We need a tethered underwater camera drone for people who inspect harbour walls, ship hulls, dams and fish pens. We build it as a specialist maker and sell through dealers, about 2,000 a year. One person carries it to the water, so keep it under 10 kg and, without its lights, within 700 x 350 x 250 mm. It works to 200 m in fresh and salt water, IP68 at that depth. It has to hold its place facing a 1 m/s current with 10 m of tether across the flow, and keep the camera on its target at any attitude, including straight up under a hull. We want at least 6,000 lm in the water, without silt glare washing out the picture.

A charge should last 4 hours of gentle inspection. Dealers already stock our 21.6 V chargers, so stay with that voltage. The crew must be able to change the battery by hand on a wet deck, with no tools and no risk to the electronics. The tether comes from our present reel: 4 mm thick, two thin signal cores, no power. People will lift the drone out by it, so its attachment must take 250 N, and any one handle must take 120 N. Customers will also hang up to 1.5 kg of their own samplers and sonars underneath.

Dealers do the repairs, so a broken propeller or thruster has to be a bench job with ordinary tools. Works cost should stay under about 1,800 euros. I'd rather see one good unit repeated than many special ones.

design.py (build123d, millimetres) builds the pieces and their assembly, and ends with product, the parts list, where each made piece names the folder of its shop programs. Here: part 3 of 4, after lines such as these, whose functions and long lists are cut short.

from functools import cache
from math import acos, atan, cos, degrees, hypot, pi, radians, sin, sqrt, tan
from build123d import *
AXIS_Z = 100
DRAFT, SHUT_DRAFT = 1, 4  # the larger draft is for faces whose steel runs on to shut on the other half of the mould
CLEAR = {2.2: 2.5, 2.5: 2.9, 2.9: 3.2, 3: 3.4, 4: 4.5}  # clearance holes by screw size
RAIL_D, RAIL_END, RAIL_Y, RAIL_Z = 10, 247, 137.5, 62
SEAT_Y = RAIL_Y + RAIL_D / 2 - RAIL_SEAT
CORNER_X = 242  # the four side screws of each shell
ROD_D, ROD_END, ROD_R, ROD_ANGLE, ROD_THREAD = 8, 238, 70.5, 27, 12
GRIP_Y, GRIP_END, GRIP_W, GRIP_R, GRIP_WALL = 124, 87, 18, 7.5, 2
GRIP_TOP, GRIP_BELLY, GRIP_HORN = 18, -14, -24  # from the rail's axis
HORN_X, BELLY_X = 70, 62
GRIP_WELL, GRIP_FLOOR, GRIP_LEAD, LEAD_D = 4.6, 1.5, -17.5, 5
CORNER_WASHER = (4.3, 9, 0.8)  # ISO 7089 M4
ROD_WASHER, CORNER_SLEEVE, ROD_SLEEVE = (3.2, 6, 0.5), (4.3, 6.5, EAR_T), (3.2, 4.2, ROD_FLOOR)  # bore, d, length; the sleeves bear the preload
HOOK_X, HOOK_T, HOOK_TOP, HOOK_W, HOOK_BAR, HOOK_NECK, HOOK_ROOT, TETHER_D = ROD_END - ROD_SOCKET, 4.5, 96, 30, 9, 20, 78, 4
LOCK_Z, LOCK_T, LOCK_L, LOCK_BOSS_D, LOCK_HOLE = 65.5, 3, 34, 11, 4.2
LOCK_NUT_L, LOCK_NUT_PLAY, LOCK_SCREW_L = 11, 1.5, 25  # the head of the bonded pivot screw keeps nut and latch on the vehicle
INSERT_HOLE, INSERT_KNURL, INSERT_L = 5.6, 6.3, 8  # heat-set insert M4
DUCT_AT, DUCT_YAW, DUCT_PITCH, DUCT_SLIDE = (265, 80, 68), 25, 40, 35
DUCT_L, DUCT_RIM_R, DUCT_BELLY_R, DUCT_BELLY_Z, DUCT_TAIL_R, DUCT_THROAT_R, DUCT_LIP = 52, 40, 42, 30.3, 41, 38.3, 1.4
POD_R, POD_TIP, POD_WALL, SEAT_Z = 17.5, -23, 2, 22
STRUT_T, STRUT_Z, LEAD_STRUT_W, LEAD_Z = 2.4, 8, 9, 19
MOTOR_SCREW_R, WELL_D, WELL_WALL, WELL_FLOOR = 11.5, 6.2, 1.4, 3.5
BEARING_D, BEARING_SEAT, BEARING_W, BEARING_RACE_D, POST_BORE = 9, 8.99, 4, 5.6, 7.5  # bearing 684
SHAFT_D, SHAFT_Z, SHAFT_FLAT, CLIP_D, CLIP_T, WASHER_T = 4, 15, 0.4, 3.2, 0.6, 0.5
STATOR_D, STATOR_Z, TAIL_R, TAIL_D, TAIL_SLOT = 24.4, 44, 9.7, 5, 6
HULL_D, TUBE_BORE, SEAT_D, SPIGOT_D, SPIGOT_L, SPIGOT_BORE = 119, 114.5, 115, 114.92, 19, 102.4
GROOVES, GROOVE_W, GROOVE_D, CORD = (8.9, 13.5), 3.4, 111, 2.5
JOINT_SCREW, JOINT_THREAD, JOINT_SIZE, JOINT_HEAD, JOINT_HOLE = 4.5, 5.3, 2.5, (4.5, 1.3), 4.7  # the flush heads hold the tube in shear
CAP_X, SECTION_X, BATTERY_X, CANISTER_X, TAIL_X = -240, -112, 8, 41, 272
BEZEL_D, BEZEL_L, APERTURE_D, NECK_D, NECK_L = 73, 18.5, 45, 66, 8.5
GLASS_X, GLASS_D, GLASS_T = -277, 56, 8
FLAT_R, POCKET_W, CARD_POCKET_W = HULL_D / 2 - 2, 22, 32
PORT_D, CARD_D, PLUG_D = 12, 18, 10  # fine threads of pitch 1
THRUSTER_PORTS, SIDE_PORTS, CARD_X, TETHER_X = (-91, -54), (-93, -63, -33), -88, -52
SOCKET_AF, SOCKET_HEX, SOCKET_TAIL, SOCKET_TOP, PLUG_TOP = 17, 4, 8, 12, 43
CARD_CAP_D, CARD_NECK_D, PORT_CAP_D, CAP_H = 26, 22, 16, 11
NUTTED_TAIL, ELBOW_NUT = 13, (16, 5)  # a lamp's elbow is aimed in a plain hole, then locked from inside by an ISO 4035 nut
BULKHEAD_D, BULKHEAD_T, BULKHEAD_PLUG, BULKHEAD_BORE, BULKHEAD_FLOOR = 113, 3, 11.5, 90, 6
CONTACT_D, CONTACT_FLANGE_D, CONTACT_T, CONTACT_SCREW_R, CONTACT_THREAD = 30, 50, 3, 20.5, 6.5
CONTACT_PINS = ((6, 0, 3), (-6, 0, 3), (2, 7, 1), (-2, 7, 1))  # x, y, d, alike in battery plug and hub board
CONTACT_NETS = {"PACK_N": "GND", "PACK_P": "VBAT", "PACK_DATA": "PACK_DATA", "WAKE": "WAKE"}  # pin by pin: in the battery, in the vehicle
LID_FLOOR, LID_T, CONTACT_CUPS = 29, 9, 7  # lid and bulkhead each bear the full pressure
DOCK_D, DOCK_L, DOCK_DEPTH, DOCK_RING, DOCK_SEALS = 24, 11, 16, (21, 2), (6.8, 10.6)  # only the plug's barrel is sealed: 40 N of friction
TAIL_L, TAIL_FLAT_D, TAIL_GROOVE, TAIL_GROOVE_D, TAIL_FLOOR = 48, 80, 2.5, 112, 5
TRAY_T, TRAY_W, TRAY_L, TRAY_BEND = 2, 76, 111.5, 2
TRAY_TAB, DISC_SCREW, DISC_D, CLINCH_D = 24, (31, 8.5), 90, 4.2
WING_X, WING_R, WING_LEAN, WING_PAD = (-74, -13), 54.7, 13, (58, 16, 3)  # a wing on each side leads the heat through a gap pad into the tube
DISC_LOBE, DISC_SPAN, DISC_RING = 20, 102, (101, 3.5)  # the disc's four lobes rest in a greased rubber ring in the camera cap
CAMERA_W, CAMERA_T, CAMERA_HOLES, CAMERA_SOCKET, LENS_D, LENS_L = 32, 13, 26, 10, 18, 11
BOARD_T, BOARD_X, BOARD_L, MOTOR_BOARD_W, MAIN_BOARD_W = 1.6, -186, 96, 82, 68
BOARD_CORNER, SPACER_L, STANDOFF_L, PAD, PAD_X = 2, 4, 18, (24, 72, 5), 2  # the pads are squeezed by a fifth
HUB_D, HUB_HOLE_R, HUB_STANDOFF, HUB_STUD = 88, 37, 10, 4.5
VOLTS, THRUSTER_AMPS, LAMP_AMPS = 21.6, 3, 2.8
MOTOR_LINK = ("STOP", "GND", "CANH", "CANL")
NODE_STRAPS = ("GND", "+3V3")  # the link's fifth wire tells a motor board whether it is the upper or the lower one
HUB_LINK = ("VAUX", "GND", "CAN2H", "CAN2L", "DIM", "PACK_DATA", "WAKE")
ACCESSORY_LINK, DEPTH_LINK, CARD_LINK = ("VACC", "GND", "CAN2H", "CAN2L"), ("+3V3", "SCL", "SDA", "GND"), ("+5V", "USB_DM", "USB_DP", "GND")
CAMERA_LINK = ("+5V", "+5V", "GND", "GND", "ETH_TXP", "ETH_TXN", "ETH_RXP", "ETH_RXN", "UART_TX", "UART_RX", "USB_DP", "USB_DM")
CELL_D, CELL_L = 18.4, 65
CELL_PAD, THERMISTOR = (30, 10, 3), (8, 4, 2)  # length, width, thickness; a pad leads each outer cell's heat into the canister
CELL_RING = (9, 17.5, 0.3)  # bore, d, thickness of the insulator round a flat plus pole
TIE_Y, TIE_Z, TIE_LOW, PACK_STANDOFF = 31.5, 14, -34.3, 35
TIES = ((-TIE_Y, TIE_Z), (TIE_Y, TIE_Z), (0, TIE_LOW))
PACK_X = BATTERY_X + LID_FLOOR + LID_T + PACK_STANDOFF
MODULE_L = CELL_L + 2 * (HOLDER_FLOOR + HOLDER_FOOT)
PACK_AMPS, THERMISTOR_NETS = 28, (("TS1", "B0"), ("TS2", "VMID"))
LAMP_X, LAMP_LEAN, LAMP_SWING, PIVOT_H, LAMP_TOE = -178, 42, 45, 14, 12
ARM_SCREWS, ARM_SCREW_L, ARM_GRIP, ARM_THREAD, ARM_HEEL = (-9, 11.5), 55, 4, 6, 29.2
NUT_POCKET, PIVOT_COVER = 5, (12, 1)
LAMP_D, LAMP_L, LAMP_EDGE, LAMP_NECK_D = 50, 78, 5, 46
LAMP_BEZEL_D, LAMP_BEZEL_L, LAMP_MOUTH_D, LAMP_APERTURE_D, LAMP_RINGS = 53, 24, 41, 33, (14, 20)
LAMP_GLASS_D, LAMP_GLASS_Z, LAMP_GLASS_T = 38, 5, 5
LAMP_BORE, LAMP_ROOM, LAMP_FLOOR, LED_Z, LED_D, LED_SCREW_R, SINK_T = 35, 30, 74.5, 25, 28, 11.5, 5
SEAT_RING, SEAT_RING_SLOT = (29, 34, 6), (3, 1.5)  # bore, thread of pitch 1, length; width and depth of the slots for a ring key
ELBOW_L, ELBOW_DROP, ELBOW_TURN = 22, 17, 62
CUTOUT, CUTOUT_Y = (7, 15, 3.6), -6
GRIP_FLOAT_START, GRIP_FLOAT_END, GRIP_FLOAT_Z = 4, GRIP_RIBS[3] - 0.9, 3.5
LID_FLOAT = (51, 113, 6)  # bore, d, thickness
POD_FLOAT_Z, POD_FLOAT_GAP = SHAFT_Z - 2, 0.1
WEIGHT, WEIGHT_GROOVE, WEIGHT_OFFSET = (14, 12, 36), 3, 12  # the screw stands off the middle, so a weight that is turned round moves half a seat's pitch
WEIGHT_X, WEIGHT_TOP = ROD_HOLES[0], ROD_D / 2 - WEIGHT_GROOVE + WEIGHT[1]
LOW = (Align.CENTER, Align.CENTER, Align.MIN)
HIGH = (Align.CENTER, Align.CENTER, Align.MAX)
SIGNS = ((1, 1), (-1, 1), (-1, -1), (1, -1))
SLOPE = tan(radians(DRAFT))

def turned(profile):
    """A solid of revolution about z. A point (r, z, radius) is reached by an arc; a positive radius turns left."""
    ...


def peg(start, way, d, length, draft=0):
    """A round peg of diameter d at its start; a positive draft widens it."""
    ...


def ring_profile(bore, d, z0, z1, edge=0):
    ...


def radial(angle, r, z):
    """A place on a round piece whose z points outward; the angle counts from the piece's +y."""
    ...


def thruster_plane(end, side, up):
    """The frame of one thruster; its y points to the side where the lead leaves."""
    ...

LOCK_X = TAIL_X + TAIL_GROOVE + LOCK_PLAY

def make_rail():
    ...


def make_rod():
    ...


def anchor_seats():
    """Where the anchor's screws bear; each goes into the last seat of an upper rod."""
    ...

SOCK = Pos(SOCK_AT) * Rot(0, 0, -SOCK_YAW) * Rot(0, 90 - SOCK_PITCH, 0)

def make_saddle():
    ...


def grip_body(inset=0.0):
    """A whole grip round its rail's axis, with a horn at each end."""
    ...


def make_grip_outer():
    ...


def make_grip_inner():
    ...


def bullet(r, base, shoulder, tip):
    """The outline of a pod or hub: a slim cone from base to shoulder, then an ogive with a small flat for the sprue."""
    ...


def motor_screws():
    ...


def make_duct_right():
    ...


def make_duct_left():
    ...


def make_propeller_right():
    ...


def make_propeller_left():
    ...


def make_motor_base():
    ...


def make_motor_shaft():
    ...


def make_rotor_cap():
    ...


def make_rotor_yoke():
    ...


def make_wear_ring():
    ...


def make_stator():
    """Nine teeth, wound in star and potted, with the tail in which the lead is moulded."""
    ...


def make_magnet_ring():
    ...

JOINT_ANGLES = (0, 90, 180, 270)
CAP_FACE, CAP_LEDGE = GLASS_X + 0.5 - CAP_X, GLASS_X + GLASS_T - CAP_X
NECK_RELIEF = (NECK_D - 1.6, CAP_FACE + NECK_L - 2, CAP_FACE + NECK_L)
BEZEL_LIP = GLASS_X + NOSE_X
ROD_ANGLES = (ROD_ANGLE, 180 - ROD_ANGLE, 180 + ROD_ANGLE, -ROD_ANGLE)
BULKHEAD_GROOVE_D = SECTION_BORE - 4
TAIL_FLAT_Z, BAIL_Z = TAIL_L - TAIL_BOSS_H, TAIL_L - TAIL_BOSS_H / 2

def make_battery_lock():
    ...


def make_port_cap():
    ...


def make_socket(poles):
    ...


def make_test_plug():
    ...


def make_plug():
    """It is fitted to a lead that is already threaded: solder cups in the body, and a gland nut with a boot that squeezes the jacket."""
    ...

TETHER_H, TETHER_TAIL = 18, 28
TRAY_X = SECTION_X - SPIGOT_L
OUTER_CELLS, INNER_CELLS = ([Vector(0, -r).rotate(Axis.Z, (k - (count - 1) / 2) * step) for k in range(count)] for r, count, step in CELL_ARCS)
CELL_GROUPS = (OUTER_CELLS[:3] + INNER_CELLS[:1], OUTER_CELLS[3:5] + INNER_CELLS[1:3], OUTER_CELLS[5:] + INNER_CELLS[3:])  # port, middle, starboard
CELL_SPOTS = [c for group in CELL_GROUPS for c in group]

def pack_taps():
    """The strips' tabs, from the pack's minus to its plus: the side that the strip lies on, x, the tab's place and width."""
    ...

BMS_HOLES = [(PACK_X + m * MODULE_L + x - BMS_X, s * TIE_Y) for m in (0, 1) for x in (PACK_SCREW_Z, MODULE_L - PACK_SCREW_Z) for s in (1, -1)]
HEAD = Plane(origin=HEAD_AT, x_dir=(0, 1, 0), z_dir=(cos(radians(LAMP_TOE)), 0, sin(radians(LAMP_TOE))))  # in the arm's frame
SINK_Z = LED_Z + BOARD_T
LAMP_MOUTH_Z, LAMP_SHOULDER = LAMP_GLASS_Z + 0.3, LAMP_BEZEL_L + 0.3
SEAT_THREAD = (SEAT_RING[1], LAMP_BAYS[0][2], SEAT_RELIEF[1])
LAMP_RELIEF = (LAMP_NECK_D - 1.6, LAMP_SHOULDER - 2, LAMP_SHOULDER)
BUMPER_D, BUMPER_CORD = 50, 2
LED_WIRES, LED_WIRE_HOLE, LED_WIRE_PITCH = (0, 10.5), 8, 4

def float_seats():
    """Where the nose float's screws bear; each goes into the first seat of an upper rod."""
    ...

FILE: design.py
def grip_foam(start, up):
    """A stick of foam that lies over the rail (1) or under it (-1), from start to the grip's ribs."""
    with BuildPart() as part:
        with BuildSketch(Plane(origin=((start + GRIP_FLOAT_END) / 2, 0, up * GRIP_FLOAT_Z), x_dir=(1, 0, 0), z_dir=(0, 0, up))):
            Rectangle(GRIP_FLOAT_END - start, GRIP_W - 2 * GRIP_WALL - 0.25)
        extrude(amount=GRIP_TOP, taper=DRAFT)
        add(grip_body(GRIP_WALL + 0.1), mode=Mode.INTERSECT)
        add(peg((-BELLY_X, 0, 0), (1, 0, 0), RAIL_D + 0.1, 2 * BELLY_X), mode=Mode.SUBTRACT)
    return part.part


def make_grip_float():
    """One lies on each side of a grip's middle screw boss."""
    return grip_foam(GRIP_FLOAT_START, 1)


def make_belly_float():
    return grip_foam(-GRIP_FLOAT_END, -1)


def make_pod_float():
    """It fills a thruster's pod ahead of the shaft, round the three screw wells."""
    with BuildPart() as part:
        add(turned(bullet(POD_R - POD_WALL - POD_FLOAT_GAP - (SEAT_Z - POD_FLOAT_Z) * SLOPE, POD_FLOAT_Z, 4, POD_TIP + POD_WALL + 0.5)))
        with BuildSketch(Plane.XY.offset(SEAT_Z)):
            with Locations(motor_screws()):
                SlotCenterPoint((POD_R, 0), (0, 0), WELL_D + 2 * (WELL_WALL + POD_FLOAT_GAP))
        extrude(amount=POD_TIP - SEAT_Z, taper=-DRAFT, mode=Mode.SUBTRACT)
    return part.part


def make_lid_float():
    """It fills the flooded gap between battery and bulkhead."""
    return make_ring(*LID_FLOAT)


def make_trim_weight():
    """It straddles a lower rod and is screwed from outside to any free seat."""
    width, height, length = WEIGHT
    with BuildPart() as part:
        with Locations((0, WEIGHT_TOP - height / 2)):
            Box(width, height, length)
        Box(ROD_D, ROD_D, length, mode=Mode.SUBTRACT)
        with Locations(radial(0, WEIGHT_TOP, -WEIGHT_OFFSET)):
            Hole(CLEAR[3] / 2)
    return part.part


# ---------------------------------------------------------------- standard parts


def make_screw(d, length, head_d, head_h, kind):
    """kind: pan or tapping with a cross recess, cap or sunk with a hexagon socket."""
    r, head = d / 2, head_d / 2
    tip = [(0, -length), (0.1 * d, -length), (r, 0.8 * d - length)] if kind == "tapping" else [(0, -length), (r - 0.12 * d, -length), (r, 0.12 * d - length)]
    top = 0 if kind == "sunk" else head_h
    heads = {"sunk": [(r, -head_h), (head, 0)], "cap": [(r, 0), (head, 0), (head, head_h - 0.3), (head - 0.3, head_h)]}
    with BuildPart() as part:
        add(turned(tip + heads.get(kind, [(r, 0), (head, 0), (head, 0.45 * head_h), (0.58 * head, head_h, head)]) + [(0, top)]))
        with BuildSketch(Plane.XY.offset(top)):
            if kind in heads:
                RegularPolygon((min(2.5, head_h) if kind == "cap" else 2) / 2, 6, major_radius=False)
            else:
                Rectangle(d, 0.22 * d)
                Rectangle(0.22 * d, d)
        extrude(amount=-0.55 * head_h, mode=Mode.SUBTRACT)
    return part.part


def make_knurled_nut():
    r = LOCK_BOSS_D / 2
    with BuildPart() as part:
        add(turned([(2, 0), (4.5, 0), (4.5, 2), (r, 2), (r, LOCK_NUT_L - 0.5), (r - 0.5, LOCK_NUT_L), (2, LOCK_NUT_L)]))
        with PolarLocations(r + 0.2, 16):
            Cylinder(0.6, LOCK_NUT_L, align=LOW, mode=Mode.SUBTRACT)
    return part.part


def make_hexagon(d, flats, length, stud=0):
    """A nut or standoff, tapped through, or blind if it has a stud."""
    with BuildPart() as part:
        with BuildSketch():
            RegularPolygon(flats / 2, 6, major_radius=False)
        extrude(amount=length)
        with Locations((0, 0, length)):
            Hole(d / 2, 2.5 * d if stud else length)
        if stud:
            Cylinder(d / 2, stud, align=HIGH)
    return part.part


def make_lock_nut():
    with BuildPart() as part:
        add(make_hexagon(4, 7, 3.2))
        add(turned([(2, 3.2), (3.3, 3.2), (2.8, 5), (2, 5)]))
    return part.part


def make_clinch_nut():
    with BuildPart() as part:
        add(turned([(1.5, -0.9), (CLINCH_D / 2, -0.9), (CLINCH_D / 2, 0), (3.15, 0), (3.15, 1.5), (1.5, 1.5)]))
    return part.part


def make_stud(d, length):
    with BuildPart() as part:
        Cylinder(d / 2, length, align=HIGH)
        chamfer(part.edges().filter_by(GeomType.CIRCLE), 0.12 * d)
    return part.part


def make_insert():
    with BuildPart() as part:
        add(turned(ring_profile(4, INSERT_HOLE + 0.08, -INSERT_L, 0)))
    return part.part


def make_cell():
    r, shoulder = CELL_D / 2, CELL_L - CELL_RING[2]
    with BuildPart() as part:
        add(turned([(0, 0), (r - 0.4, 0), (r, 0.5), (r, shoulder - 0.5), (r - 0.4, shoulder), (4, shoulder), (4, CELL_L), (0, CELL_L)]))
    return part.part


def make_ring(bore, d, length, edge=0):
    with BuildPart() as part:
        add(turned(ring_profile(bore, d, 0, length, edge)))
    return part.part


def make_o_ring(bore, cord):
    with BuildPart() as part:
        Torus((bore + cord) / 2, cord / 2)
    return part.part


def make_disc(d, thickness, edge=0.4):
    with BuildPart() as part:
        Cylinder(d / 2, thickness, align=LOW)
        chamfer(part.edges().filter_by(GeomType.CIRCLE), edge)
    return part.part


def make_e_clip():
    with BuildPart() as part:
        with BuildSketch():
            Circle(3.5)
            Circle(CLIP_D / 2, mode=Mode.SUBTRACT)
            Polygon((0, -1.2), (4, -2), (4, 2), (0, 1.2), align=None, mode=Mode.SUBTRACT)
        extrude(amount=CLIP_T)
    return part.part


def make_pad(length, width, thickness):
    with BuildPart() as part:
        with BuildSketch():
            RectangleRounded(length, width, 2)
        extrude(amount=thickness)
    return part.part


# ---------------------------------------------------------------- places

MIDDLE = Pos(0, 0, AXIS_Z)
FLIP = Rot(0, 180, 0)
AFT, FORE, UP, DOWN = [1, 0, 0], [-1, 0, 0], [0, 0, 1], [0, 0, -1]
SIDES = (-1, 1)  # port, starboard


def station(x):
    """A place on the hull's axis: z aft, y up."""
    return MIDDLE * Plane.YZ.offset(x).location


def spot(place, x=0, y=0, z=0):
    return [round(v, 3) for v in (place * Pos(x, y, z)).position]


def way(place, x=0, y=0, z=1):
    return [round(v, 5) for v in (place * Pos(x, y, z)).position - place.position]


def names(piece, count, first=1):
    return [f"{piece}-{k}" for k in range(first, first + count)]


def port(angle, x):
    return station(0) * radial(angle, FLAT_R, x)


CORNERS = [(hand * s * u, s, u) for hand in (1, -1) for s, u in SIGNS]  # end, side, up: four right-hand thrusters, then four left-hand
THRUSTERS = [MIDDLE * thruster_plane(*corner).location for corner in CORNERS]
RAILS = [MIDDLE * Plane(origin=(0, s * GRIP_Y, u * RAIL_Z), x_dir=(s * u, 0, 0), z_dir=(0, 0, u)).location for s, u in SIGNS]
RODS = [station(0) * Rot(0, 0, a) * Pos(0, ROD_R) for a in ROD_ANGLES]
EARS = [MIDDLE * Pos(e * CORNER_X, s * SEAT_Y, u * RAIL_Z) * Rot(-90 * s, 0, 0) for e in SIDES for s, u in SIGNS]
ROD_ENDS = [p * turn * Pos(0, 0, ROD_END) for turn in (FLIP, Pos()) for p in RODS]
ARMS = [MIDDLE * Pos(LAMP_X, s * RAIL_Y, RAIL_Z) * Rot(-s * LAMP_LEAN, 0, 0) * Pos(0, 0, PIVOT_H) for s in SIDES]
HEADS = [arm * HEAD.location for arm in ARMS]
ELBOWS = [head * Pos(0, 0, LAMP_L) * Rot(0, 0, 180 + s * ELBOW_TURN) for head, s in zip(HEADS, SIDES)]
MOTOR_PORTS = [port(degrees(atan(-s / u)) + 90 * (1 - u), THRUSTER_PORTS[e > 0]) for e, s, u in CORNERS]
LAMP_PORTS = [port(-90 * s, SIDE_PORTS[1]) for s in SIDES]
SPARE_PORTS = [port(-90 * s, x) for s in SIDES for x in SIDE_PORTS[::2]] + [port(180, SIDE_PORTS[2])]
TETHER_PORT, CARD_PORT, DEPTH_PORT = port(0, TETHER_X), port(0, CARD_X), port(180, SIDE_PORTS[0])
TEST_PORT, RELIEF_PORT, BAIL = port(180, SIDE_PORTS[1]), station(TAIL_X + TAIL_L), station(TAIL_X + BAIL_Z)
SPIGOTS = [(CAP_X, 1), (SECTION_X, -1), (CANISTER_X, 1), (TAIL_X, -1)]  # shoulder, way
BULKHEAD_X = BATTERY_X + SPIGOT_L
CONTACTS = [station(BULKHEAD_X + BULKHEAD_T), station(BATTERY_X + LID_FLOOR) * FLIP]
HUB = station(BULKHEAD_X - BULKHEAD_FLOOR - HUB_STANDOFF) * FLIP
HUB_POSTS = [HUB * p for p in PolarLocations(HUB_HOLE_R, 4, 45).local_locations]
DECKS = [MIDDLE * Pos(BOARD_X, 0, 0) * Rot(turn, 0, 0) * Pos(0, 0, TRAY_T / 2) for turn in (0, 180)]  # the tray's two faces
WINGS = [station(TRAY_X + sum(WING_X) / 2) * radial(s * (90 + WING_LEAN), WING_R, 0) * Rot(0, 0, 90) for s in SIDES]
MAIN_Z = SPACER_L + BOARD_T + STANDOFF_L
DISC = station(TRAY_X - TRAY_L) * FLIP
MODULES = [station(PACK_X + m * MODULE_L) for m in (0, 1)]
WAISTS = [p * Pos(0, 0, MODULE_L / 2) for p in MODULES]
CELLS = [p * Pos(c) * (FLIP if c in CELL_GROUPS[1] else Pos()) * Pos(0, 0, -CELL_L / 2) for p in WAISTS for c in CELL_SPOTS]
CELL_PADS = [p * Plane(origin=c, x_dir=c, z_dir=(0, 0, 1)).location for p in WAISTS for c in OUTER_CELLS]
HOT_CELL = INNER_CELLS[1]
THERMISTORS = [p * Pos(HOT_CELL) * Rot(0, 0, 90) for p in WAISTS]
TAPS = [station(x) * (Pos() if side > 0 else FLIP) for side, x, _, _ in pack_taps()]
LOCKS = [station(LOCK_X) * Rot(0, 0, a) * Pos(0, LOCK_Z) for a in (0, 180)]
WEIGHTS = [rod * Pos(0, 0, WEIGHT_X + WEIGHT_OFFSET) for rod in RODS[1:3]]
SEAL_H = 0.6  # the middle of a face seal above its flat

# ---------------------------------------------------------------- wiring
# VBAT, 21.6 V 30 A: cells, protection board (switch in minus, 40 A fuse), 10 mm2 leads, battery connector, hub board.
#   Two 15 A fuses, XT30 leads, two motor boards; each of eight MCF8316A drives (8 A peak) feeds one thruster by MR30, hull socket and 3 x 0.5 lead.
#   The controller reads the pack's current on PACK_DATA and scales the thrust to 28 A in all and 12 A a motor board: all eight at rated torque take 20 A,
#   and single thrusters may use their peak. The protection board trips at 30 A and resets itself; the fuses open only on a short.
#   A thermistor is bonded to an inner cell of each module: the thrust is folded back from 50 C, and the pack opens at 60 C (45 C on charge).
# CAN runs from one motor board by the main board to the other, with 120 ohm at each end, and never leaves the hull. The accessory ports have CAN2.
# VAUX, 21.6 V, 7 A fuse on VBAT: two AL8843 drivers give each floodlight 2.8 A (35 W, 4000 lm) by XH plug, hull socket, 2 x 0.5 lead and thermal cut-out.
# VACC1 to 5, 21.6 V: each accessory port has CAN2 and its own resettable 2 A fuse on VBAT.
# VMAIN, 21.6 V, 1.5 A fuse on VBAT: the main board alone.
# On and off: the pilot's handset puts 12 V on the tether's pair; an optocoupler then lifts WAKE, and the pack conducts only while WAKE is high.
#   The battery is charged off the vehicle through its own plug; the charger joins WAKE to plus.
# 5 V 3 A and 3.3 V 1 A, made on the main board: camera, card reader and tether modem; controller, inertial sensor, compass and depth sensor.
# Stop: the pilot's lock button, or a lost tether link, lets the STOP line rise, which switches off all eight power stages. The motors have no brakes or encoders.

PHASES, SIGNALS = ("blue", "green", "white"), ("red", "black", "yellow", "green", "white", "blue")


def point(x, y, z):
    return [x, y, AXIS_Z + z]


def wire_end(copy, by, place, at, out, **more):
    return {"on": copy, "by": by, "at": spot(place, *at), "out": way(place, *out), **more}


def socket_tail(copy, place, tail=SOCKET_TAIL):
    return wire_end(copy, "lead", place, (0, 0, -tail), DOWN, row=way(place, 1, 0, 0), pitch=2)


def plug_top(kind, k, place, poles):
    return wire_end(f"{kind} socket-{k}", f"M12 power {poles}", place, (0, 0, PLUG_TOP), UP, drawn=f"{kind} plug-{k}", keyed="numbered like its port")


def on_board(copy, number, **more):
    return {"board": copy, "ref": f"J{number}", "keyed": "numbered sleeve", **more}


def loom(name, after, a, b, route, nets, size, amps, colours=SIGNALS, cover="twisted"):
    """Wires from pin to pin of two ends; route: their free length, and the points that they are led along."""
    wires = [[net, f"a.{k + 1}", f"b.{k + 1}", f"{size} {colours[k % len(colours)]}", amps] for k, net in enumerate(nets)]
    return {"name": name, "after": after, "ends": {"a": a, "b": b}, "runs": [{"via": ["a", *route, "b"]} | ({"cover": cover} if cover else {})], "wires": wires}


def lead(name, ends, holds, run, kind, d, cores, **more):
    cable = {"kind": kind, "d": d, "from": run[0], "to": run[-1], "cores": [[net, str(k), str(k), colour, amps] for k, (net, colour, amps) in enumerate(cores, 1)]}
    return {"name": name, "ends": ends, "holds": holds, "runs": [run], "cables": [cable], **more}


def thruster_wiring(k):
    (e, s, u), place, hull_port = CORNERS[k - 1], THRUSTERS[k - 1], MOTOR_PORTS[k - 1]
    along = lambda *points: [point(e * x, s * y, u * z) for x, y, z in points]
    channel = {(-1, -1): 1, (1, -1): 2, (1, 1): 3, (-1, 1): 4}[e, s * u]
    nets = [f"{phase}{channel}" for phase in "UVW"]
    ends = {"motor": wire_end(f"Stator-{k}", "mould", place, (0, TAIL_R + TAIL_D / 2 - 0.1, LEAD_Z), (0, 1, 0)), "plug": plug_top("Thruster", k, hull_port, 3)}
    ends["plug"]["fitted_in_place"] = True  # soldered and screwed on once the lead is through the duct; it comes off again to change a duct or motor
    grip = f"Grip inner-{SIGNS.index((s, u)) + 1}"
    holds = {"grip": {"by": grip, "at": along((GRIP_END - GRIP_WALL / 2, GRIP_Y, RAIL_Z + GRIP_LEAD))[0], "along": AFT, "after": grip}}
    bow = along((50, 122, 44), (25, 113, 56), (-10, 106, 88), (-40, 92, 92)) if e > 0 else along((52, 118, 45), (42, 106, 62), (55, 99, 86), (80, 90, 88))
    run = ["motor", 196, *(spot(place, 0, DUCT_BELLY_R + r, LEAD_Z) for r in (-12, -4, 4)), *along((204, 74, 90), (187, 94, 81), (168, 116, 60), (135, 120, 52), (105, 124, 45)), "grip", 182 if e > 0 else 146, *bow, "plug"]
    tail = along((-52, 14, 14), (-85, 12, 10)) if e > 0 else along((80, 22, 26), (72, 27, 14), (95, 32, 10))
    return [
        loom(f"Thruster tail {k}", f"Thruster socket-{k}", socket_tail(f"Thruster socket-{k}", hull_port), on_board(f"Motor board-{1 + (u < 0)}", 2 + channel), [105 if e > 0 else 95, *tail], nets, "AWG20 silicone", THRUSTER_AMPS, PHASES),
        lead(f"Thruster lead {k}", ends, holds, run, "3x0.5 PUR cable", LEAD_D, [(net, colour, THRUSTER_AMPS) for net, colour in zip(nets, PHASES)], after=f"Thruster plug-{k}"),
    ]


def lamp_wiring(k):
    s, elbow, hull_port, driver = SIDES[k - 1], ELBOWS[k - 1], LAMP_PORTS[k - 1], 3 - k
    along = lambda *points: [point(x, s * y, z) for x, y, z in points]
    nets = [f"LED_A{driver}", f"LED_K{driver}"]
    ends = {"lamp": wire_end(f"Lamp elbow-{k}", "mould", elbow, (0, ELBOW_DROP, ELBOW_L), (0, 1, 0)), "plug": plug_top("Lamp", k, hull_port, 2)}
    holds = {"tie": {"tie": f"Rail-{SIGNS.index((s, 1)) + 1}", "at": along((-97, GRIP_Y - 7.8, RAIL_Z + 1))[0], "along": [0.55, 0, -0.83]}}
    head = HEADS[k - 1]
    emitter = {
        "name": f"Emitter wires {k}",
        "after": f"Elbow nut-{k}",
        "ends": {
            "a": socket_tail(f"Lamp elbow-{k}", elbow, NUTTED_TAIL),
            "led": wire_end(f"LED board-{k}", "solder", head, (*LED_WIRES, SINK_Z), UP, row=way(head, 1, 0, 0), pitch=LED_WIRE_PITCH),
            "cut": wire_end(f"Lamp cut-out-{k}", "solder", head, (0, CUTOUT_Y + CUTOUT[1] / 2, SINK_Z + SINK_T + CUTOUT[2] / 2), (0, 1, 0), row=way(head, 1, 0, 0), pitch=3),
        },
        "holds": {"y": {"at": spot(head, 0, 8, 46), "along": way(head)}},
        "runs": [["a", 66, *(spot(head, *p) for p in ((10, -4, 59), (0, -13, 57), (-12, -2, 54), (-5, 8, 51))), "y"], ["led", 21, "y"], ["cut", 18, "y"]],
        "wires": [[net, a, b, f"AWG24 silicone {colour}", LAMP_AMPS] for net, a, b, colour in (("LED_A", "a.1", "cut.1", "red"), ("ANODE", "cut.2", "led.1", "red"), ("LED_K", "a.2", "led.2", "black"))],
    }
    run = ["lamp", 152, *along((-121, 218, 113), (-126, 190, 91), (-122, 157, 80), (-108, 126, 77)), "tie", 95, *along((-86, 107, 42), (-68, 117, 16)), "plug"]
    return [
        loom(f"Lamp tail {k}", f"Lamp socket-{k}", socket_tail(f"Lamp socket-{k}", hull_port), on_board("Hub board-1", 3 + driver), [118, *along((-66, 26, -6), (-52, 14, 2), (-40, 34, 22))], nets, "AWG22 silicone", LAMP_AMPS),
        emitter,
        lead(f"Lamp lead {k}", ends, holds, run, "2x0.5 PUR cable", LEAD_D, [(net, colour, LAMP_AMPS) for net, colour in zip(nets, SIGNALS)]),
    ]


def harnesses():
    main = lambda number: on_board("Main board-1", number)
    found = [h for k in range(1, 9) for h in thruster_wiring(k)] + lamp_wiring(1) + lamp_wiring(2)
    for k, (place, number) in enumerate(zip(SPARE_PORTS, (3, 4, 1, 2, 5)), 1):
        socket = f"Accessory socket-{k}"
        route = [152, spot(place, 6, -4, -44), spot(place, -8, -45, -22)] if number in (1, 3) else [96, spot(place, 0, 10, -26), spot(place, 0, 0, -46)]
        found.append(loom(f"Accessory tail {k}", socket, socket_tail(socket, place), on_board("Hub board-1", 6 + number), route, (f"VACC{number}", *ACCESSORY_LINK[1:]), "AWG24 silicone", 1))
    found.append(loom("Tether tail", "Tether socket-1", socket_tail("Tether socket-1", TETHER_PORT), main(2), [118], ("LINE_A", "LINE_B"), "AWG28 silicone", 0.2))
    tails = (("Depth sensor-1", DEPTH_PORT, 112, DEPTH_LINK), ("Card socket-1", CARD_PORT, 85, CARD_LINK))
    for number, (socket, place, length, nets) in enumerate(tails, 3):
        found.append(loom(f"{socket.split()[0]} tail", socket, socket_tail(socket, place), main(number), [length], nets, "AWG28 silicone", 0.2))
    for k, link in enumerate((30, 54), 1):
        board = f"Motor board-{k}"
        found.append(loom(f"Drive supply {k}", "@bulkhead", on_board("Hub board-1", 1 + k), on_board(board, 1), [152, point(-70, -12 * SIDES[k - 1], -36)], ("GND", f"VBAT{k}>VBAT"), "AWG16 silicone", 4 * THRUSTER_AMPS, ("black", "red")))
        found.append(loom(f"Drive link {k}", "Board screw-1", main(4 + k), on_board(board, 2), [link], (*MOTOR_LINK, f"{NODE_STRAPS[k - 1]}>NODE"), "AWG28 silicone", 0.1, cover=None))
    found.append(loom("Hub link", "@bulkhead", on_board("Hub board-1", 6), main(1), [172], ("VMAIN>VAUX", *HUB_LINK[1:]), "AWG24 silicone", 0.5))
    camera = wire_end("Camera-1", "JST GH 12", DISC, (0, CAMERA_W / 2, TRAY_T + CAMERA_SOCKET), (0, 1, 0), row=[0, 1, 0])
    found.append(loom("Camera link", "Board screw-9", main(7), camera, [26], CAMERA_LINK, "AWG30 silicone", 0.4, cover=None))
    pack = (("Pack leads", slice(0, 2), "10 mm2 silicone", PACK_AMPS, 40), ("Pack signals", slice(2, 4), "AWG26 silicone", 0.1, 44))
    for number, (name, pair, size, amps, length) in enumerate(pack, 1):
        pins, nets = CONTACT_PINS[pair], list(CONTACT_NETS)[pair]
        cups = {str(k): spot(CONTACTS[1], x, y, -CONTACT_CUPS) for k, (x, y, _) in enumerate(pins, 1)}
        plug = wire_end("Battery plug-1", "solder", CONTACTS[1], (0, pins[0][1], -CONTACT_CUPS), DOWN, pins=cups, after="Battery plug-1")
        found.append(loom(name, "Protection board-1", plug, on_board("Protection board-1", number, out=DOWN), [length], nets, size, amps, ("black", "red"), None))
    for k, (place, nets) in enumerate(zip(THERMISTORS, THERMISTOR_NETS), 1):
        bead = wire_end(f"Thermistor-{k}", "lead", place, (CELL_D / 2 + THERMISTOR[2], 0, 0), (1, 0, 0), row=AFT, pitch=2)
        found.append(loom(f"Thermistor lead {k}", "Protection board-1", bead, on_board("Protection board-1", 10 + k, out=DOWN), [50], nets, "AWG28 PTFE", 0.01, ("white", "black")))
    ends = {"plug": wire_end("Tether socket-1", "M12 2", TETHER_PORT, (0, -TETHER_TAIL, TETHER_H), (0, -1, 0), drawn="Tether plug-1"), "surface": {"by": "open", "at": point(360, -169, 187), "out": [-0.45, 0.75, -0.48]}}
    holds = {"sock": {"by": "Tether loop-1", "at": spot(MIDDLE * SOCK), "along": way(SOCK)}}  # from here to the plug the tether lies slack
    run = ["plug", 310, point(30, 22, 80), point(85, 46, 78), point(140, 18, 80), point(190, -16, 78), point(228, -19, 82), "sock", 195, point(300, -80, 129), "surface"]
    return found + [lead("Tether", ends, holds, run, "2x0.14 orange aramid-reinforced PUR cable", TETHER_D, [("LINE_A", "white", 0.1), ("LINE_B", "blue", 0.1)])]

# ---------------------------------------------------------------- order of assembly


def put(copies, start, travel=30):
    return {"put": [copies] if isinstance(copies, str) else copies, "from": start, "travel": travel}


def handed(piece, k):
    return f"{piece} {'right' if k <= 4 else 'left'}-{(k - 1) % 4 + 1}"


def thruster_steps(k, place):
    top, foot, side = way(place), way(place, z=-1), way(place, 0, 1, 0)
    rotor = [{"put": [f"Rotor yoke-{k}"]}, put(f"Magnet ring-{k}", foot), put(f"Rotor cap-{k}", top), put(f"Motor shaft-{k}", foot), put(f"Set screw-{k}", side), put(f"Thrust washer-{2 * k}", foot, 40)]
    lower, upper = ([f"Bearing outer-{n}", f"Bearing inner-{n}"] for n in (2 * k - 1, 2 * k))
    motor = [{"put": [f"Motor base-{k}"]}, put(upper, top), put(f"Stator-{k}", top, 40), put(f"Wear ring-{k}", foot)]
    # A tube through the open post backs the upper inner ring as the shaft goes in; the lower bearing follows, pushed on both rings at once
    motor += [{"group": f"rotor {k}", "steps": rotor}, put(f"@rotor {k}", top, 40), put(lower, foot)]
    motor += [put(f"Thrust washer-{2 * k - 1}", foot), put(f"Shaft clip-{k}", way(place, -1, 0, 0))]
    steps = [{"put": [handed("Duct", k)]}, put(f"Pod float-{k}", top, 50), {"group": f"motor {k}", "steps": motor}, put(f"@motor {k}", top, 50), put(names("Motor screw", 3, 3 * k - 2), foot, 50)]
    return {"group": f"thruster {k}", "steps": steps + [put(handed("Propeller", k), top, 40), put(names("Propeller screw", 2, 2 * k - 1), top)]}


def end_steps(end, shell):
    """A shell and its four thrusters. To change one on the vehicle, the rail and grip beside it come off first."""
    steps = [{"put": [shell]}] + [put(names("Lock insert", 2), AFT)] * (end > 0)
    first = 1 + 4 * (end > 0)
    steps += [put(names("Rod sleeve", 4, first), [end, 0, 0]), *(put(f"Corner sleeve-{k}", [0, s, 0], 10) for k, (s, u) in enumerate(SIGNS, first))]
    for k, (corner, place) in enumerate(zip(CORNERS, THRUSTERS), 1):
        if corner[0] == end:
            steps += [thruster_steps(k, place), {"put": [f"@thruster {k}"], "path": [way(place, z=DUCT_SLIDE), [-end * 90, 0, 0]]}, put(names("Duct screw", 3, 3 * k - 2), [-end, 0, 0])]
    return {"group": shell[:-2].lower(), "steps": steps}


def lamp_steps(k):
    arm, head = ARMS[k - 1], HEADS[k - 1]
    front, back, below = way(head, z=-1), way(head), way(arm, z=-1)
    seat = [{"put": [f"LED seat-{k}"]}, put(f"Wire bush-{k}", back), put(f"Lamp cut-out-{k}", back), put(f"LED board-{k}", front), put(names("LED screw", 2, 2 * k - 1), front)]
    steps = [{"put": [f"Lamp body-{k}"]}, put(f"Plug seal-{3 + k}", back), put(f"Lamp elbow-{k}", back), put(f"Elbow nut-{k}", front, 70), {"group": f"emitter {k}", "steps": seat}, put(f"@emitter {k}", front, 40)]
    steps += [put(f"{piece}-{k}", front) for piece in ("Seat ring", "Reflector", "Lamp seal", "Lamp glass", "Lamp bezel")] + [put(f"Bumper ring-{n}", front) for n in (2 * k, 2 * k - 1)]
    filled = [{"put": [f"Lamp arm-{k}"]}, put(f"Arm float-{k}", way(arm), 60)]
    return {"group": f"lamp {k}", "steps": steps + [{"group": f"arm {k}", "steps": filled}, put(f"@arm {k}", below), put(names("Arm screw", 2, 2 * k - 1), below, 70)]}


def at_cells(piece, m, spots):
    return [f"{piece}-{len(CELL_SPOTS) * m + CELL_SPOTS.index(c) + 1}" for c in spots]


def strip_cells(m):
    """The cells that each strip of a module is welded to, by groups."""
    first, middle, last = (at_cells("Cell", m, group) for group in CELL_GROUPS[:: -1 if m else 1])
    return {f"End strip-{2 * m + 1}": first, f"Bridge strip-{2 * m + 1}": first + middle, f"Bridge strip-{2 * m + 2}": middle + last, f"End strip-{2 * m + 2}": last}


def joint_screws(n):
    return [put(f"Hull screw-{4 * n + i + 1}", way(port(a, 0)), 10) for i, a in enumerate(JOINT_ANGLES)]


def hull_seals(n):
    return [put(f"Hull seal-{2 * n + i}", [SPIGOTS[n][1], 0, 0]) for i in (1, 2)]


def battery_steps():
    steps = [{"put": ["Battery lid-1"]}, put("Contact seal-2", FORE), put("Battery plug-1", FORE, 50), put(names("Contact screw", 2, 3), FORE, 45)]
    steps += [put(copy, FORE) for copy in (*names("Dock seal", 2), "Lid float-1")]
    steps += [*hull_seals(2), put(names("Pack standoff", len(TIES)), AFT), put(names("Tie rod", len(TIES)), AFT)]
    for m in (0, 1):
        fore_rings, aft_rings = (at_cells("Cell ring", m, spots) for spots in (CELL_GROUPS[1], CELL_GROUPS[0] + CELL_GROUPS[2]))
        module = [{"put": [f"Cell holder-{2 * m + 1}"]}, put(fore_rings, AFT), put(at_cells("Cell", m, CELL_SPOTS), AFT, 40), put(aft_rings, AFT), put(f"Cell holder-{2 * m + 2}", AFT, 40)]
        module += [put(strip, start, 10) for strip, start in zip(strip_cells(m), (FORE, AFT, FORE, AFT))]
        module += [put(f"Cell pad-{k + 1}", way(pad, 1, 0, 0), 10) for k, pad in enumerate(CELL_PADS) if k // len(OUTER_CELLS) == m] + [put(f"Thermistor-{m + 1}", UP, 50)]
        steps += [{"group": f"module {m + 1}", "steps": module}, put(f"@module {m + 1}", AFT, 170)]
    steps += [put(names("Tie nut", len(TIES)), AFT), {"put": ["Protection board-1"], "path": [[0, 0, 4], [12, 0, 0], [0, 0, 40]]}]
    steps += [put(names("Pack screw", len(BMS_HOLES)), UP), put("Battery canister-1", AFT, 240), *joint_screws(2)]
    tail = [{"put": ["Battery tail-1"]}, *hull_seals(3), put("Plug seal-3", AFT), put("Relief valve-1", AFT), put("Pull ring-1", AFT)]
    return {"group": "battery", "steps": steps + [{"group": "tail", "steps": tail}, put("@tail", AFT), *joint_screws(3)]}


def assembly_order():
    sockets = zip(names("Thruster socket", 8) + names("Lamp socket", 2) + names("Accessory socket", 5) + ["Tether socket-1"], MOTOR_PORTS + LAMP_PORTS + SPARE_PORTS + [TETHER_PORT])
    fittings = [(f"Socket seal-{k}", copy, place) for k, (copy, place) in enumerate(sockets, 1)]
    fittings += [("Card seal-1", "Card socket-1", CARD_PORT), ("Plug seal-1", "Depth sensor-1", DEPTH_PORT), ("Plug seal-2", "Test plug-1", TEST_PORT)]
    fittings += [(f"Cap gasket-{k}", f"Port cap-{k}", place) for k, place in enumerate(SPARE_PORTS, 1)] + [("Card gasket-1", "Card cap-1", CARD_PORT)]
    order = [{"put": ["Connector section-1"]}, *hull_seals(1), put("Key screw-1", UP), *(put(copy, way(place)) for *pair, place in fittings for copy in pair), put(names("Tether screw", 2), UP)]

    tray = [{"put": ["Tray-1"]}, put(names("Clinch nut", 2), AFT, 10), *(put(f"Wing pad-{k}", way(wing), 10) for k, wing in enumerate(WINGS, 1))]
    tray += [put(["Thermal pad-2", *names("Board spacer", 4, 5)], DOWN), put("Motor board-2", DOWN), put(names("Stack screw", 4), DOWN)]
    tray += [put(["Thermal pad-1", *names("Board spacer", 4)], UP), put("Motor board-1", UP), put(names("Stack standoff", 4), UP), put("Main board-1", UP), put(names("Board screw", 4), UP)]
    camera = [{"put": ["Camera disc-1"]}, put("Camera-1", FORE), put(names("Camera screw", 4), AFT), put("Desiccant-1", FORE)]
    tray += [{"group": "camera", "steps": camera}, put("@camera", FORE), put(names("Board screw", 2, 9), FORE)]
    bulkhead = [{"put": ["Bulkhead-1"]}, put("Bulkhead seal-1", FORE), put("Bulkhead seal-2", FORE), put("Contact seal-1", AFT), put("Battery socket-1", AFT), put(names("Contact screw", 2), AFT)]
    bulkhead += [put(names("Hub standoff", 4), FORE), put("Hub board-1", FORE), put(names("Board screw", 4, 5), FORE)]
    nose = [{"put": ["Camera cap-1"]}, *hull_seals(0), put("Disc ring-1", AFT), put("Window seal-1", FORE), put("Window-1", FORE), put("Camera bezel-1", FORE)]
    order += [{"group": "bulkhead", "steps": bulkhead}, put("@bulkhead", AFT, 50), put(names("Bulkhead screw", 4), AFT)]
    order += [{"group": "tray", "steps": tray}, put("@tray", FORE), put(names("Tray screw", 2), FORE)]
    order += [put("Forward tube-1", FORE, 170), *joint_screws(1), {"group": "nose", "steps": nose}, put("@nose", FORE, 60), *joint_screws(0)]

    for k, rod in enumerate(RODS, 1):
        order += [put(f"{piece}-{k}", way(rod, 0, 1, 0)) for piece in ("Saddle", "Rod", "Saddle cap", "Saddle screw")]
    order += [put("Nose float-1", UP, 40), *(put(f"Float screw-{k}", way(seat)) for k, seat in enumerate(float_seats(), 1))]
    order += [end_steps(-1, "Front shell-1"), put("@front shell", FORE, 100), put(names("Rod washer", 4), FORE), put(names("Rod screw", 4), FORE)]
    for k, (s, u) in enumerate(SIGNS, 1):
        rail = [{"put": [f"Rail-{k}"]}, put(names("Grip float", 2, 2 * k - 1), [0, 0, u], 15), put(f"Belly float-{k}", [0, 0, -u], 15)]
        if u > 0:
            n, arm = SIDES.index(s) + 1, ARMS[SIDES.index(s)]
            rail += [put(f"Lamp bracket-{n}", FORE, 100), put(f"Bracket screw-{n}", way(arm, 0, s, 0)), put(f"Pivot nut-{n}", FORE), put(f"Pivot cover-{n}", FORE)]
        order += [{"group": f"rail {k}", "steps": rail}, put(f"@rail {k}", AFT, 70), put(f"Corner washer-{k}", [0, s, 0]), put(f"Corner screw-{k}", [0, s, 0])]
    order += [put("Tether anchor-1", AFT, 60), *(put(f"Anchor screw-{k}", way(seat)) for k, seat in enumerate(anchor_seats(), 1))]
    order += [end_steps(1, "Rear shell-1"), put("@rear shell", AFT, 80), put(names("Rod washer", 4, 5), AFT), put(names("Rod screw", 4, 5), AFT)]
    order += [put(f"Corner {piece}-{k}", [0, s, 0]) for k, (s, u) in enumerate(SIGNS, 5) for piece in ("washer", "screw")]
    for k, arm in enumerate(ARMS, 1):
        order += [lamp_steps(k), put(f"@lamp {k}", way(arm)), put(f"Lamp knob-{k}", AFT)]
    order += [put(copy, way(place), 12) for copy, place in zip(names("Thruster plug", 8) + names("Lamp plug", 2), MOTOR_PORTS + LAMP_PORTS)]
    for k, (s, u) in enumerate(SIGNS, 1):
        order += [put(f"Grip outer-{k}", [0, s, 0], 15), put(f"Grip inner-{k}", [0, -s, 0], 15), put(names("Grip screw", 3, 3 * k - 2), [0, -s, 0], 20)]
    order += [battery_steps(), put("@battery", AFT, 300)]
    for k in (1, 2):
        pivot = [{"put": [f"Lock screw-{k}"]}, put(f"Lock nut-{k}", FORE)]
        order += [put(f"Battery lock-{k}", way(LOCKS[k - 1], 0, 1, 0), 10), {"group": f"lock pivot {k}", "steps": pivot}, put(f"@lock pivot {k}", AFT)]
    order += [put(f"Trim {piece}-{k}", way(weight, 0, 1, 0)) for k, weight in enumerate(WEIGHTS, 1) for piece in ("weight", "screw")]
    return order + [put("Tether plug-1", UP), {"put": ["Tether loop-1"], "in_place": "tied"}]


def joins():
    """Screws into metal have a dry nylon locking patch, as liquid locker crazes PC-ABS; wet threads are set with insulating paste."""
    found = [[f"Lock insert-{k}", "Rear shell-1", "press"] for k in (1, 2)]  # knurled and sunk in hot
    found += [[f"Lock screw-{k}", f"Lock insert-{k}", "glue"] for k in (1, 2)]  # set in epoxy
    found += [[f"Pivot cover-{k}", f"Lamp bracket-{k}", "glue"] for k in (1, 2)] + [["Lid float-1", "Battery lid-1", "glue"]]
    found += [[copy, f"Rail-{k}", "glue"] for k in range(1, 5) for copy in (*names("Grip float", 2, 2 * k - 1), f"Belly float-{k}")]
    found += [[f"Wire bush-{k}", f"LED seat-{k}", "glue"] for k in (1, 2)] + [[nut, "Tray-1", "press"] for nut in names("Clinch nut", 2)]
    found += [["Desiccant-1", "Camera disc-1", "glue"], ["Battery socket-1", "Hub board-1", "solder"], ["Tether loop-1", "Tether anchor-1", "tie"]]
    found += [[pad, "Tray-1", "glue"] for pad in names("Thermal pad", 2) + names("Wing pad", 2)] + [[f"Lamp cut-out-{k}", f"LED seat-{k}", "glue"] for k in (1, 2)]
    found += [[f"Cell ring-{k}", f"Cell-{k}", "glue"] for k in range(1, len(CELLS) + 1)]
    for k in range(1, 9):
        base = f"Motor base-{k}"
        found += [[copy, base, "press"] for copy in (*names("Bearing outer", 2, 2 * k - 1), f"Wear ring-{k}")]
        found += [[ring, f"Motor shaft-{k}", "press"] for ring in names("Bearing inner", 2, 2 * k - 1)]  # a push fit, so that the rotor draws out for cleaning
        found += [[f"Stator-{k}", base, "glue"], [f"Magnet ring-{k}", f"Rotor yoke-{k}", "glue"], [f"Rotor cap-{k}", f"Rotor yoke-{k}", "glue"], [f"Pod float-{k}", handed("Duct", k), "glue"]]
    for m in (0, 1):
        pads = names("Cell pad", len(OUTER_CELLS), m * len(OUTER_CELLS) + 1)
        found += [[patch, cell, "glue"] for patch, cell in zip([*pads, f"Thermistor-{m + 1}"], at_cells("Cell", m, [*OUTER_CELLS, HOT_CELL]))]
        for strip, cells in strip_cells(m).items():
            found += [[strip, cell, "weld"] for cell in cells] + [[strip, "Protection board-1", "solder"]]  # spot welded from one side, the copper end strips by laser
    return found


def bodies():
    found = {"frame": ["Connector section-1"]}
    for k in range(1, 9):
        found[f"rotor {k}"] = [f"{piece}-{k}" for piece in ("Motor shaft", "Rotor cap", "Rotor yoke", "Magnet ring", "Set screw", "Shaft clip")]
        found[f"rotor {k}"] += [handed("Propeller", k), *(copy for piece in ("Propeller screw", "Bearing inner", "Thrust washer") for copy in names(piece, 2, 2 * k - 1))]
    for k in (1, 2):
        found[f"lamp {k}"] = [f"{piece}-{k}" for piece in ("Lamp arm", "Arm float", "Lamp body", "Lamp bezel", "Lamp glass", "Lamp seal", "Reflector", "LED seat", "Seat ring", "Wire bush", "LED board", "Lamp cut-out", "Lamp elbow", "Elbow nut")]
        found[f"lamp {k}"] += [f"Plug seal-{3 + k}", *(copy for piece in ("Arm screw", "LED screw", "Bumper ring") for copy in names(piece, 2, 2 * k - 1))]
    return found | {"pull ring": ["Pull ring-1"], "lock 1": ["Battery lock-1"], "lock 2": ["Battery lock-2"]}


SIDE_NAME = {-1: "port", 1: "starboard"}
PROPELLERS = [f"{'rear' if e > 0 else 'front'} {'upper' if u > 0 else 'lower'} {SIDE_NAME[s]} propeller" for e, s, u in CORNERS]
LOCK_JOINTS = ["upper battery lock", "lower battery lock"]
LAMP_JOINTS = [f"{SIDE_NAME[s]} lamp" for s in SIDES]


def show():
    swing = lambda angle: {"move": {joint: s * angle for joint, s in zip(LAMP_JOINTS, SIDES)}, "seconds": 0.6}
    steps, angles = [swing(30), swing(-20), swing(0), {"light": True, "seconds": 0.4}], [0] * 8
    for mix in range(6):
        angles = [a + 540 * e * s * u * (e, s, u, s * u, e * u, e * s)[mix] for a, (e, s, u) in zip(angles, CORNERS)]
        steps.append({"move": dict(zip(PROPELLERS, angles)), "seconds": 0.7, "steady": True})
    return steps


# ---------------------------------------------------------------- pieces

ALLOY, SHEET, SHELL_PLASTIC, NYLON = "aluminium 6061-T6", "aluminium 5052-H32", "PC-ABS", "PA6-GF30"
WHITE, BLACK, ORANGE, ANODISED, STEEL = "#d9dbd8 plastic", "#18191c plastic", "#ee7a1e plastic", "#1b1c1f anodised", "stainless steel"


def made(material, finish, *pieces):
    return {piece: {"folder": piece.lower().replace(" ", "_"), "material": material, "finish": finish} for piece in pieces}


def thread(male, d, pitch, z0, z1, x=0, y=0):
    return {"male": male, "d": d, "pitch": pitch, "from": [x, y, z0], "to": [x, y, z1]}


def sized(name, sizes):
    return f"{name} " + " x ".join(f"{size:g}" for size in sizes)


def unit(name, material, finish, grams, *threads):
    return {"bought": name, "material": material, "finish": finish, "grams": grams, **({"threads": list(threads)} if threads else {})}

def pieces():
    found = made(SHELL_PLASTIC, WHITE, "Front shell", "Rear shell", "Grip outer", "Grip inner") | made(NYLON, BLACK, "Tether anchor") | made(NYLON, ORANGE, "Propeller right", "Propeller left")
    found |= made(NYLON, BLACK, "Duct right", "Duct left", "Lamp bracket", "Lamp arm") | made("PC-ABS V0", BLACK, "Cell holder") | made("acetal (POM)", BLACK, "Wear ring")
    found |= made(ALLOY, ANODISED, "Rail", "Rod", "Camera cap", "Camera bezel", "Forward tube", "Connector section", "Bulkhead", "Battery lid", "Battery canister", "Battery tail")
    found |= made(ALLOY, ANODISED, "Motor base", "Rotor cap", "Port cap", "Card cap", "Lamp body", "Lamp bezel", "Seat ring") | made("aluminium 6063-T6", ANODISED, "Saddle", "Saddle cap")
    found |= made(ALLOY, "polished aluminium", "Reflector") | made(ALLOY, "aluminium", "LED seat") | made(SHEET, "aluminium", "Tray") | made(SHEET, ANODISED, "Camera disc", "Battery lock")
    found |= made("stainless steel 316", STEEL, "Motor shaft") | made("stainless steel 430", "black paint", "Rotor yoke") | made("stainless spring steel 301", STEEL, "Pull ring")
    found |= made("foam", BLACK, "Nose float", "Arm float", "Grip float", "Belly float", "Pod float", "Lid float")  # rigid closed-cell polyurethane, 240 kg/m3
    found |= made("stainless steel 316", "blackened steel", "Trim weight") | made("steel DC01", "nickel-plated steel", "Bridge strip") | made("copper", "nickel", "End strip")
    found |= made("FR4", "green", "Motor board", "Main board", "Hub board", "Protection board")
    found["Pull ring"]["flexible"] = True
    found["Camera cap"]["threads"] = [thread(True, NECK_D, 1, CAP_FACE, NECK_RELIEF[1])]
    found["Camera bezel"]["threads"] = [thread(False, NECK_D, 1, BEZEL_L, BEZEL_LIP + 2)]
    found["Lamp body"]["threads"] = [thread(True, LAMP_NECK_D, 1, LAMP_MOUTH_Z, LAMP_RELIEF[1]), thread(False, SEAT_RING[1], 1, *SEAT_THREAD[1:])]
    found["Seat ring"]["threads"] = [thread(True, SEAT_RING[1], 1, 0, SEAT_RING[2])]
    found["Lamp bezel"]["threads"] = [thread(False, LAMP_NECK_D, 1, LAMP_BEZEL_L, LAMP_GLASS_Z + 2)]

    stainless = {
        "Corner screw": "ISO7045 M4x12", "Rod screw": "ISO4762 M3x12", "Saddle screw": "ISO4762 M3x25", "Grip screw": "TAPPING 2.2x6.5", "Duct screw": "TAPPING 2.9x9.5",
        "Motor screw": "ISO4762 M3x8", "Propeller screw": "ISO4762 M3x8", "Set screw": "ISO4026 M3x8", "Shaft clip": "DIN6799 3.2", "Corner washer": "ISO7089 M4", "Tether screw": "ISO10642 M3x8", "Elbow nut": "ISO4035 M10x1",
        "Key screw": "ISO4762 M3x5", "Bulkhead screw": "ISO10642 M3x8", "Contact screw": "ISO10642 M3x8", "Tray screw": "ISO7045 M3x8", "Stack screw": "ISO7045 M3x20",
        "Board screw": "ISO7045 M3x6", "Camera screw": "ISO7045 M2.5x6", "Tie rod": "ROD M4x160", "Tie nut": "ISO10511 M4", "Pivot nut": "ISO4032 M4",
        "Lock screw": f"ISO7045 M4x{LOCK_SCREW_L}", "Pack screw": "TAPPING 2.2x6.5",
        "Clinch nut": "CLINCH M3", "Anchor screw": "ISO7045 M3x8", "Float screw": "ISO7045 M3x20", "Trim screw": "ISO4762 M3x16", "Arm screw": f"ISO4762 M3x{ARM_SCREW_L}", "LED screw": "ISO7045 M2.5x6",
    }  # fmt: skip
    seals = {
        "Hull seal": (GROOVE_D, CORD), "Bulkhead seal": (BULKHEAD_GROOVE_D, CORD), "Window seal": (GLASS_D, 2), "Lamp seal": (LAMP_GLASS_D, 1.5),
        "Socket seal": (PORT_D, 1.5), "Card seal": (CARD_D, 1.5), "Plug seal": (PLUG_D, 1.5), "Contact seal": (CONTACT_D, 1.5), "Dock seal": DOCK_RING, "Disc ring": DISC_RING,
    }  # fmt: skip
    found |= {piece: {"bought": size, "material": "stainless steel 316", "finish": STEEL} for piece, size in stainless.items()}
    found |= {piece: {"bought": f"ORING {bore}x{cord}", "material": "rubber NBR", "finish": "black rubber"} for piece, (bore, cord) in seals.items()}
    found |= {f"Bearing {ring}": {"bought": "BEARING 684", "material": "zirconia ceramic", "finish": "white"} for ring in ("outer", "inner")}  # open, all ceramic: the water runs through them
    socket = thread(True, PORT_D, 1, 0, -SOCKET_TAIL), thread(True, PORT_D, 1, SOCKET_HEX, SOCKET_TOP)
    nut = thread(False, PORT_D, 1, SOCKET_HEX + 0.5, SOCKET_TOP)
    motor = "frameless brushless outrunner motor 2416, potted, 9 teeth, 12 epoxy-coated poles, 24 V 80 W 180 Kv"
    corners = [(s * CAMERA_HOLES / 2, u * CAMERA_HOLES / 2) for s, u in SIGNS]
    return found | {
        "Bumper ring": {"bought": f"ORING {BUMPER_D}x{BUMPER_CORD}", "material": "silicone", "finish": ORANGE},
        "Stator": unit(motor, "electrical steel M270-35A", BLACK, 38),
        "Magnet ring": unit(motor, "NdFeB", "dark grey paint", 13),
        "Hull screw": unit("extra-low-head socket screw M2.5 x 4, head 4.5 x 1.3", "stainless steel 316", STEEL, 0.3, thread(True, JOINT_SIZE, 0.45, 0, -4)),
        "Corner sleeve": unit(sized("compression limiter", CORNER_SLEEVE), "stainless steel 316", STEEL, 0.5),
        "Rod sleeve": unit(sized("compression limiter", ROD_SLEEVE), "stainless steel 316", STEEL, 0.15),
        "Rod washer": unit(sized("small washer ISO 7092", ROD_WASHER), "stainless steel 316", STEEL, 0.1),
        "Tether loop": unit("aramid cable sock with hitching cord, for 4 mm cable, 1000 N", "fabric", "black", 2),
        "LED board": unit(f"COB LED module on a {LED_D} mm copper core, 12 V 35 W, 4000 lm, 5500 K", "copper", "#e8d560 plastic", 9),
        "Lamp cut-out": unit("bimetal thermal cut-out with solder tabs, opens at 65 C, self-resetting, 48 V 5 A", "PBT-GF30 V0", "white plastic", 1),
        "Cell ring": unit(sized("self-adhesive fish-paper insulating ring for 18650 cells,", CELL_RING), "card", "green", 0.07),
        "Relief valve": unit("pressure relief valve M10x1, opens at 0.35 bar from inside, tight to 30 bar from outside, with vacuum test port", ALLOY, ANODISED, 6, thread(True, PLUG_D, 1, 0, -10)),
        "Thrust washer": unit(sized("shim washer", (SHAFT_D + 0.1, BEARING_RACE_D, WASHER_T)), "stainless steel 316", STEEL, 0.05),
        "Wire bush": unit("nylon cable bush 7 x 8 x 5", "PA6", "white plastic", 0.1),
        "Window": unit(f"toughened glass window {GLASS_D} x {GLASS_T}", "glass", "clear", 49),
        "Lamp glass": unit(f"toughened glass window {LAMP_GLASS_D} x {LAMP_GLASS_T}", "glass", "clear", 14),
        "Camera": unit("4K camera module with encoder, 1/2.3 inch, f/1.8, 152 degrees, 5 V 4 W", ALLOY, BLACK, 32, *(thread(False, 2.5, 0.45, 0, 6, *c) for c in corners)),
        "Desiccant": unit("self-adhesive silica gel pad 3 g", "card", "white", 3),
        "Thermal pad": unit(sized("self-adhesive ultra-soft thermal gap pad 5 W/mK,", PAD), "silicone", "grey rubber", 22),
        "Cell pad": unit(sized("self-adhesive ultra-soft insulating thermal gap pad with a slip film, 3 W/mK,", CELL_PAD), "silicone", "grey rubber", 2.2),
        "Thermistor": unit("NTC thermistor 10k B3435, insulated bead with PTFE leads, bedded in thermal adhesive", "silicone", "black rubber", 0.2),
        "Wing pad": unit(sized("self-adhesive ultra-soft thermal gap pad with a slip film, 3 W/mK,", WING_PAD), "silicone", "grey rubber", 7),
        "Thruster socket": unit("underwater bulkhead socket M12x1, 3 poles, keyed, with leads, 60 V 10 A, 30 bar", ALLOY, ANODISED, 9, *socket),
        "Lamp socket": unit("underwater bulkhead socket M12x1, 2 poles, keyed, with leads, 60 V 5 A, 30 bar", ALLOY, ANODISED, 9, *socket),
        "Accessory socket": unit("underwater bulkhead socket M12x1, 4 poles, keyed, with leads, 60 V 4 A, 30 bar", ALLOY, ANODISED, 9, *socket),
        "Tether socket": unit("underwater socket M12x1 with a two-hole flange, 2 poles, B-keyed, with leads, 60 V 2 A, 30 bar", ALLOY, ANODISED, 11, socket[1]),
        "Card socket": unit("bulkhead microSD card reader M18x1, USB, with leads", ALLOY, ANODISED, 16, thread(True, CARD_D, 1, 0, -SOCKET_TAIL), thread(True, CARD_NECK_D, 1, SOCKET_HEX, SOCKET_TOP)),
        "Depth sensor": unit("depth and temperature sensor M10x1, 30 bar, I2C, 3.3 V", ALLOY, ANODISED, 6, thread(True, PLUG_D, 1, 0, -SOCKET_TAIL)),
        "Test plug": unit("vacuum test plug M10x1", ALLOY, ANODISED, 5, thread(True, PLUG_D, 1, 0, -6)),
        "Cap gasket": unit("flat sealing washer 6 x 11 x 1 NBR", "rubber NBR", "black rubber", 0.1),
        "Card gasket": unit("flat sealing washer 15 x 21 x 1 NBR", "rubber NBR", "black rubber", 0.2),
        "Thruster plug": unit("field-attachable underwater plug M12x1, 3 poles, solder cups, gland for 5 mm cable, 60 V 10 A, 30 bar", NYLON, BLACK, 9, nut),
        "Lamp plug": unit("field-attachable underwater plug M12x1, 2 poles, solder cups, gland for 5 mm cable, 60 V 5 A, 30 bar", NYLON, BLACK, 9, nut),
        "Tether plug": unit("angled underwater tether plug M12x1, 2 poles", ALLOY, ANODISED, 9, nut),
        "Lamp elbow": unit("potted right-angle cable feed-through M10x1, 2 cores, 30 bar", ALLOY, ANODISED, 11, thread(True, PLUG_D, 1, 0, -NUTTED_TAIL)),
        "Battery socket": unit("underwater blind-mate battery socket with guide post, 2 x 40 A and 2 signal pins, potted to 30 bar, board pins", "PBT-GF30 V0", BLACK, 19),
        "Battery plug": unit("underwater blind-mate battery plug, 2 x 40 A and 2 signal contacts, potted to 30 bar, solder cups", "PBT-GF30 V0", BLACK, 26),
        "Cell": unit("lithium-ion cell 18650, flat top, 3.6 V 3.5 Ah 10 A, sleeved steel can", "steel DC01", "nickel-plated steel", 48),  # 302 Wh in all
        "Board spacer": unit("spacer sleeve 3.2 x 6 x 4", ALLOY, "aluminium", 0.2),
        "Stack standoff": unit(f"hexagon standoff M3 x {STANDOFF_L}", ALLOY, "aluminium", 1, thread(False, 3, 0.5, 0, STANDOFF_L)),
        "Hub standoff": unit(f"male-female hexagon standoff M3 x {HUB_STANDOFF} + {HUB_STUD}", ALLOY, "aluminium", 0.7, thread(True, 3, 0.5, 0, -HUB_STUD), thread(False, 3, 0.5, HUB_STANDOFF, HUB_STANDOFF - 7.5)),
        "Pack standoff": unit(f"male-female hexagon standoff M4 x {PACK_STANDOFF} + 5", ALLOY, "aluminium", 5, thread(True, 4, 0.7, 0, -5), thread(False, 4, 0.7, PACK_STANDOFF, PACK_STANDOFF - 10)),
        "Bracket screw": {"bought": "ISO7045 M4x16", "material": "stainless steel 316", "finish": "blackened steel"},
        "Lock insert": unit(f"heat-set insert M4 x {INSERT_L}, {INSERT_KNURL} over its knurl, for a {INSERT_HOLE} hole", "brass C360", "brass", 1, thread(False, 4, 0.7, 0, -INSERT_L)),
        "Lock nut": unit(f"high knurled nut M4, {LOCK_BOSS_D} x {LOCK_NUT_L}", ALLOY, ANODISED, 2, thread(False, 4, 0.7, 0, LOCK_NUT_L)),
        "Pivot cover": unit(sized("self-adhesive cover disc", PIVOT_COVER), "PC", BLACK, 0.1),
        "Lamp knob": unit("spade-head thumb screw M4 x 20", "stainless steel 316", "blackened steel", 8, thread(True, 4, 0.7, 0, -20)),
    }


if __name__ == "__main__":
    rail, rod, saddle, grip_outer, grip_inner, lock = make_rail(), make_rod(), make_saddle(), make_grip_outer(), make_grip_inner(), make_battery_lock()
    duct_right, duct_left, propeller_right, propeller_left = make_duct_right(), make_duct_left(), make_propeller_right(), make_propeller_left()
    base, shaft, rotor_cap, yoke, wear_ring, stator, magnets = make_motor_base(), make_motor_shaft(), make_rotor_cap(), make_rotor_yoke(), make_wear_ring(), make_stator(), make_magnet_ring()
    outer_ring, inner_ring = make_ring(BEARING_RACE_D + 0.4, BEARING_D, BEARING_W, 0.15), make_ring(SHAFT_D, BEARING_RACE_D, BEARING_W)
    thrust_washer, clip = make_ring(SHAFT_D + 0.1, BEARING_RACE_D, WASHER_T), make_e_clip()
    grip_float, belly_float, pod_float = make_grip_float(), make_belly_float(), make_pod_float()
    corner_sleeve, corner_washer, rod_sleeve, rod_washer, cell_ring = (make_ring(*sizes) for sizes in (CORNER_SLEEVE, CORNER_WASHER, ROD_SLEEVE, ROD_WASHER, CELL_RING))
    bulkhead_seal, dock_seal, wing_pad, cutout, elbow_nut = make_o_ring(BULKHEAD_GROOVE_D, CORD), make_o_ring(*DOCK_RING), make_pad(*WING_PAD), make_pad(*CUTOUT), make_hexagon(PLUG_D, *ELBOW_NUT)
    three_pole, two_pole, four_pole, plug, port_cap, test_plug = make_socket(3), make_socket(2), make_socket(4), make_plug(), make_port_cap(), make_test_plug()
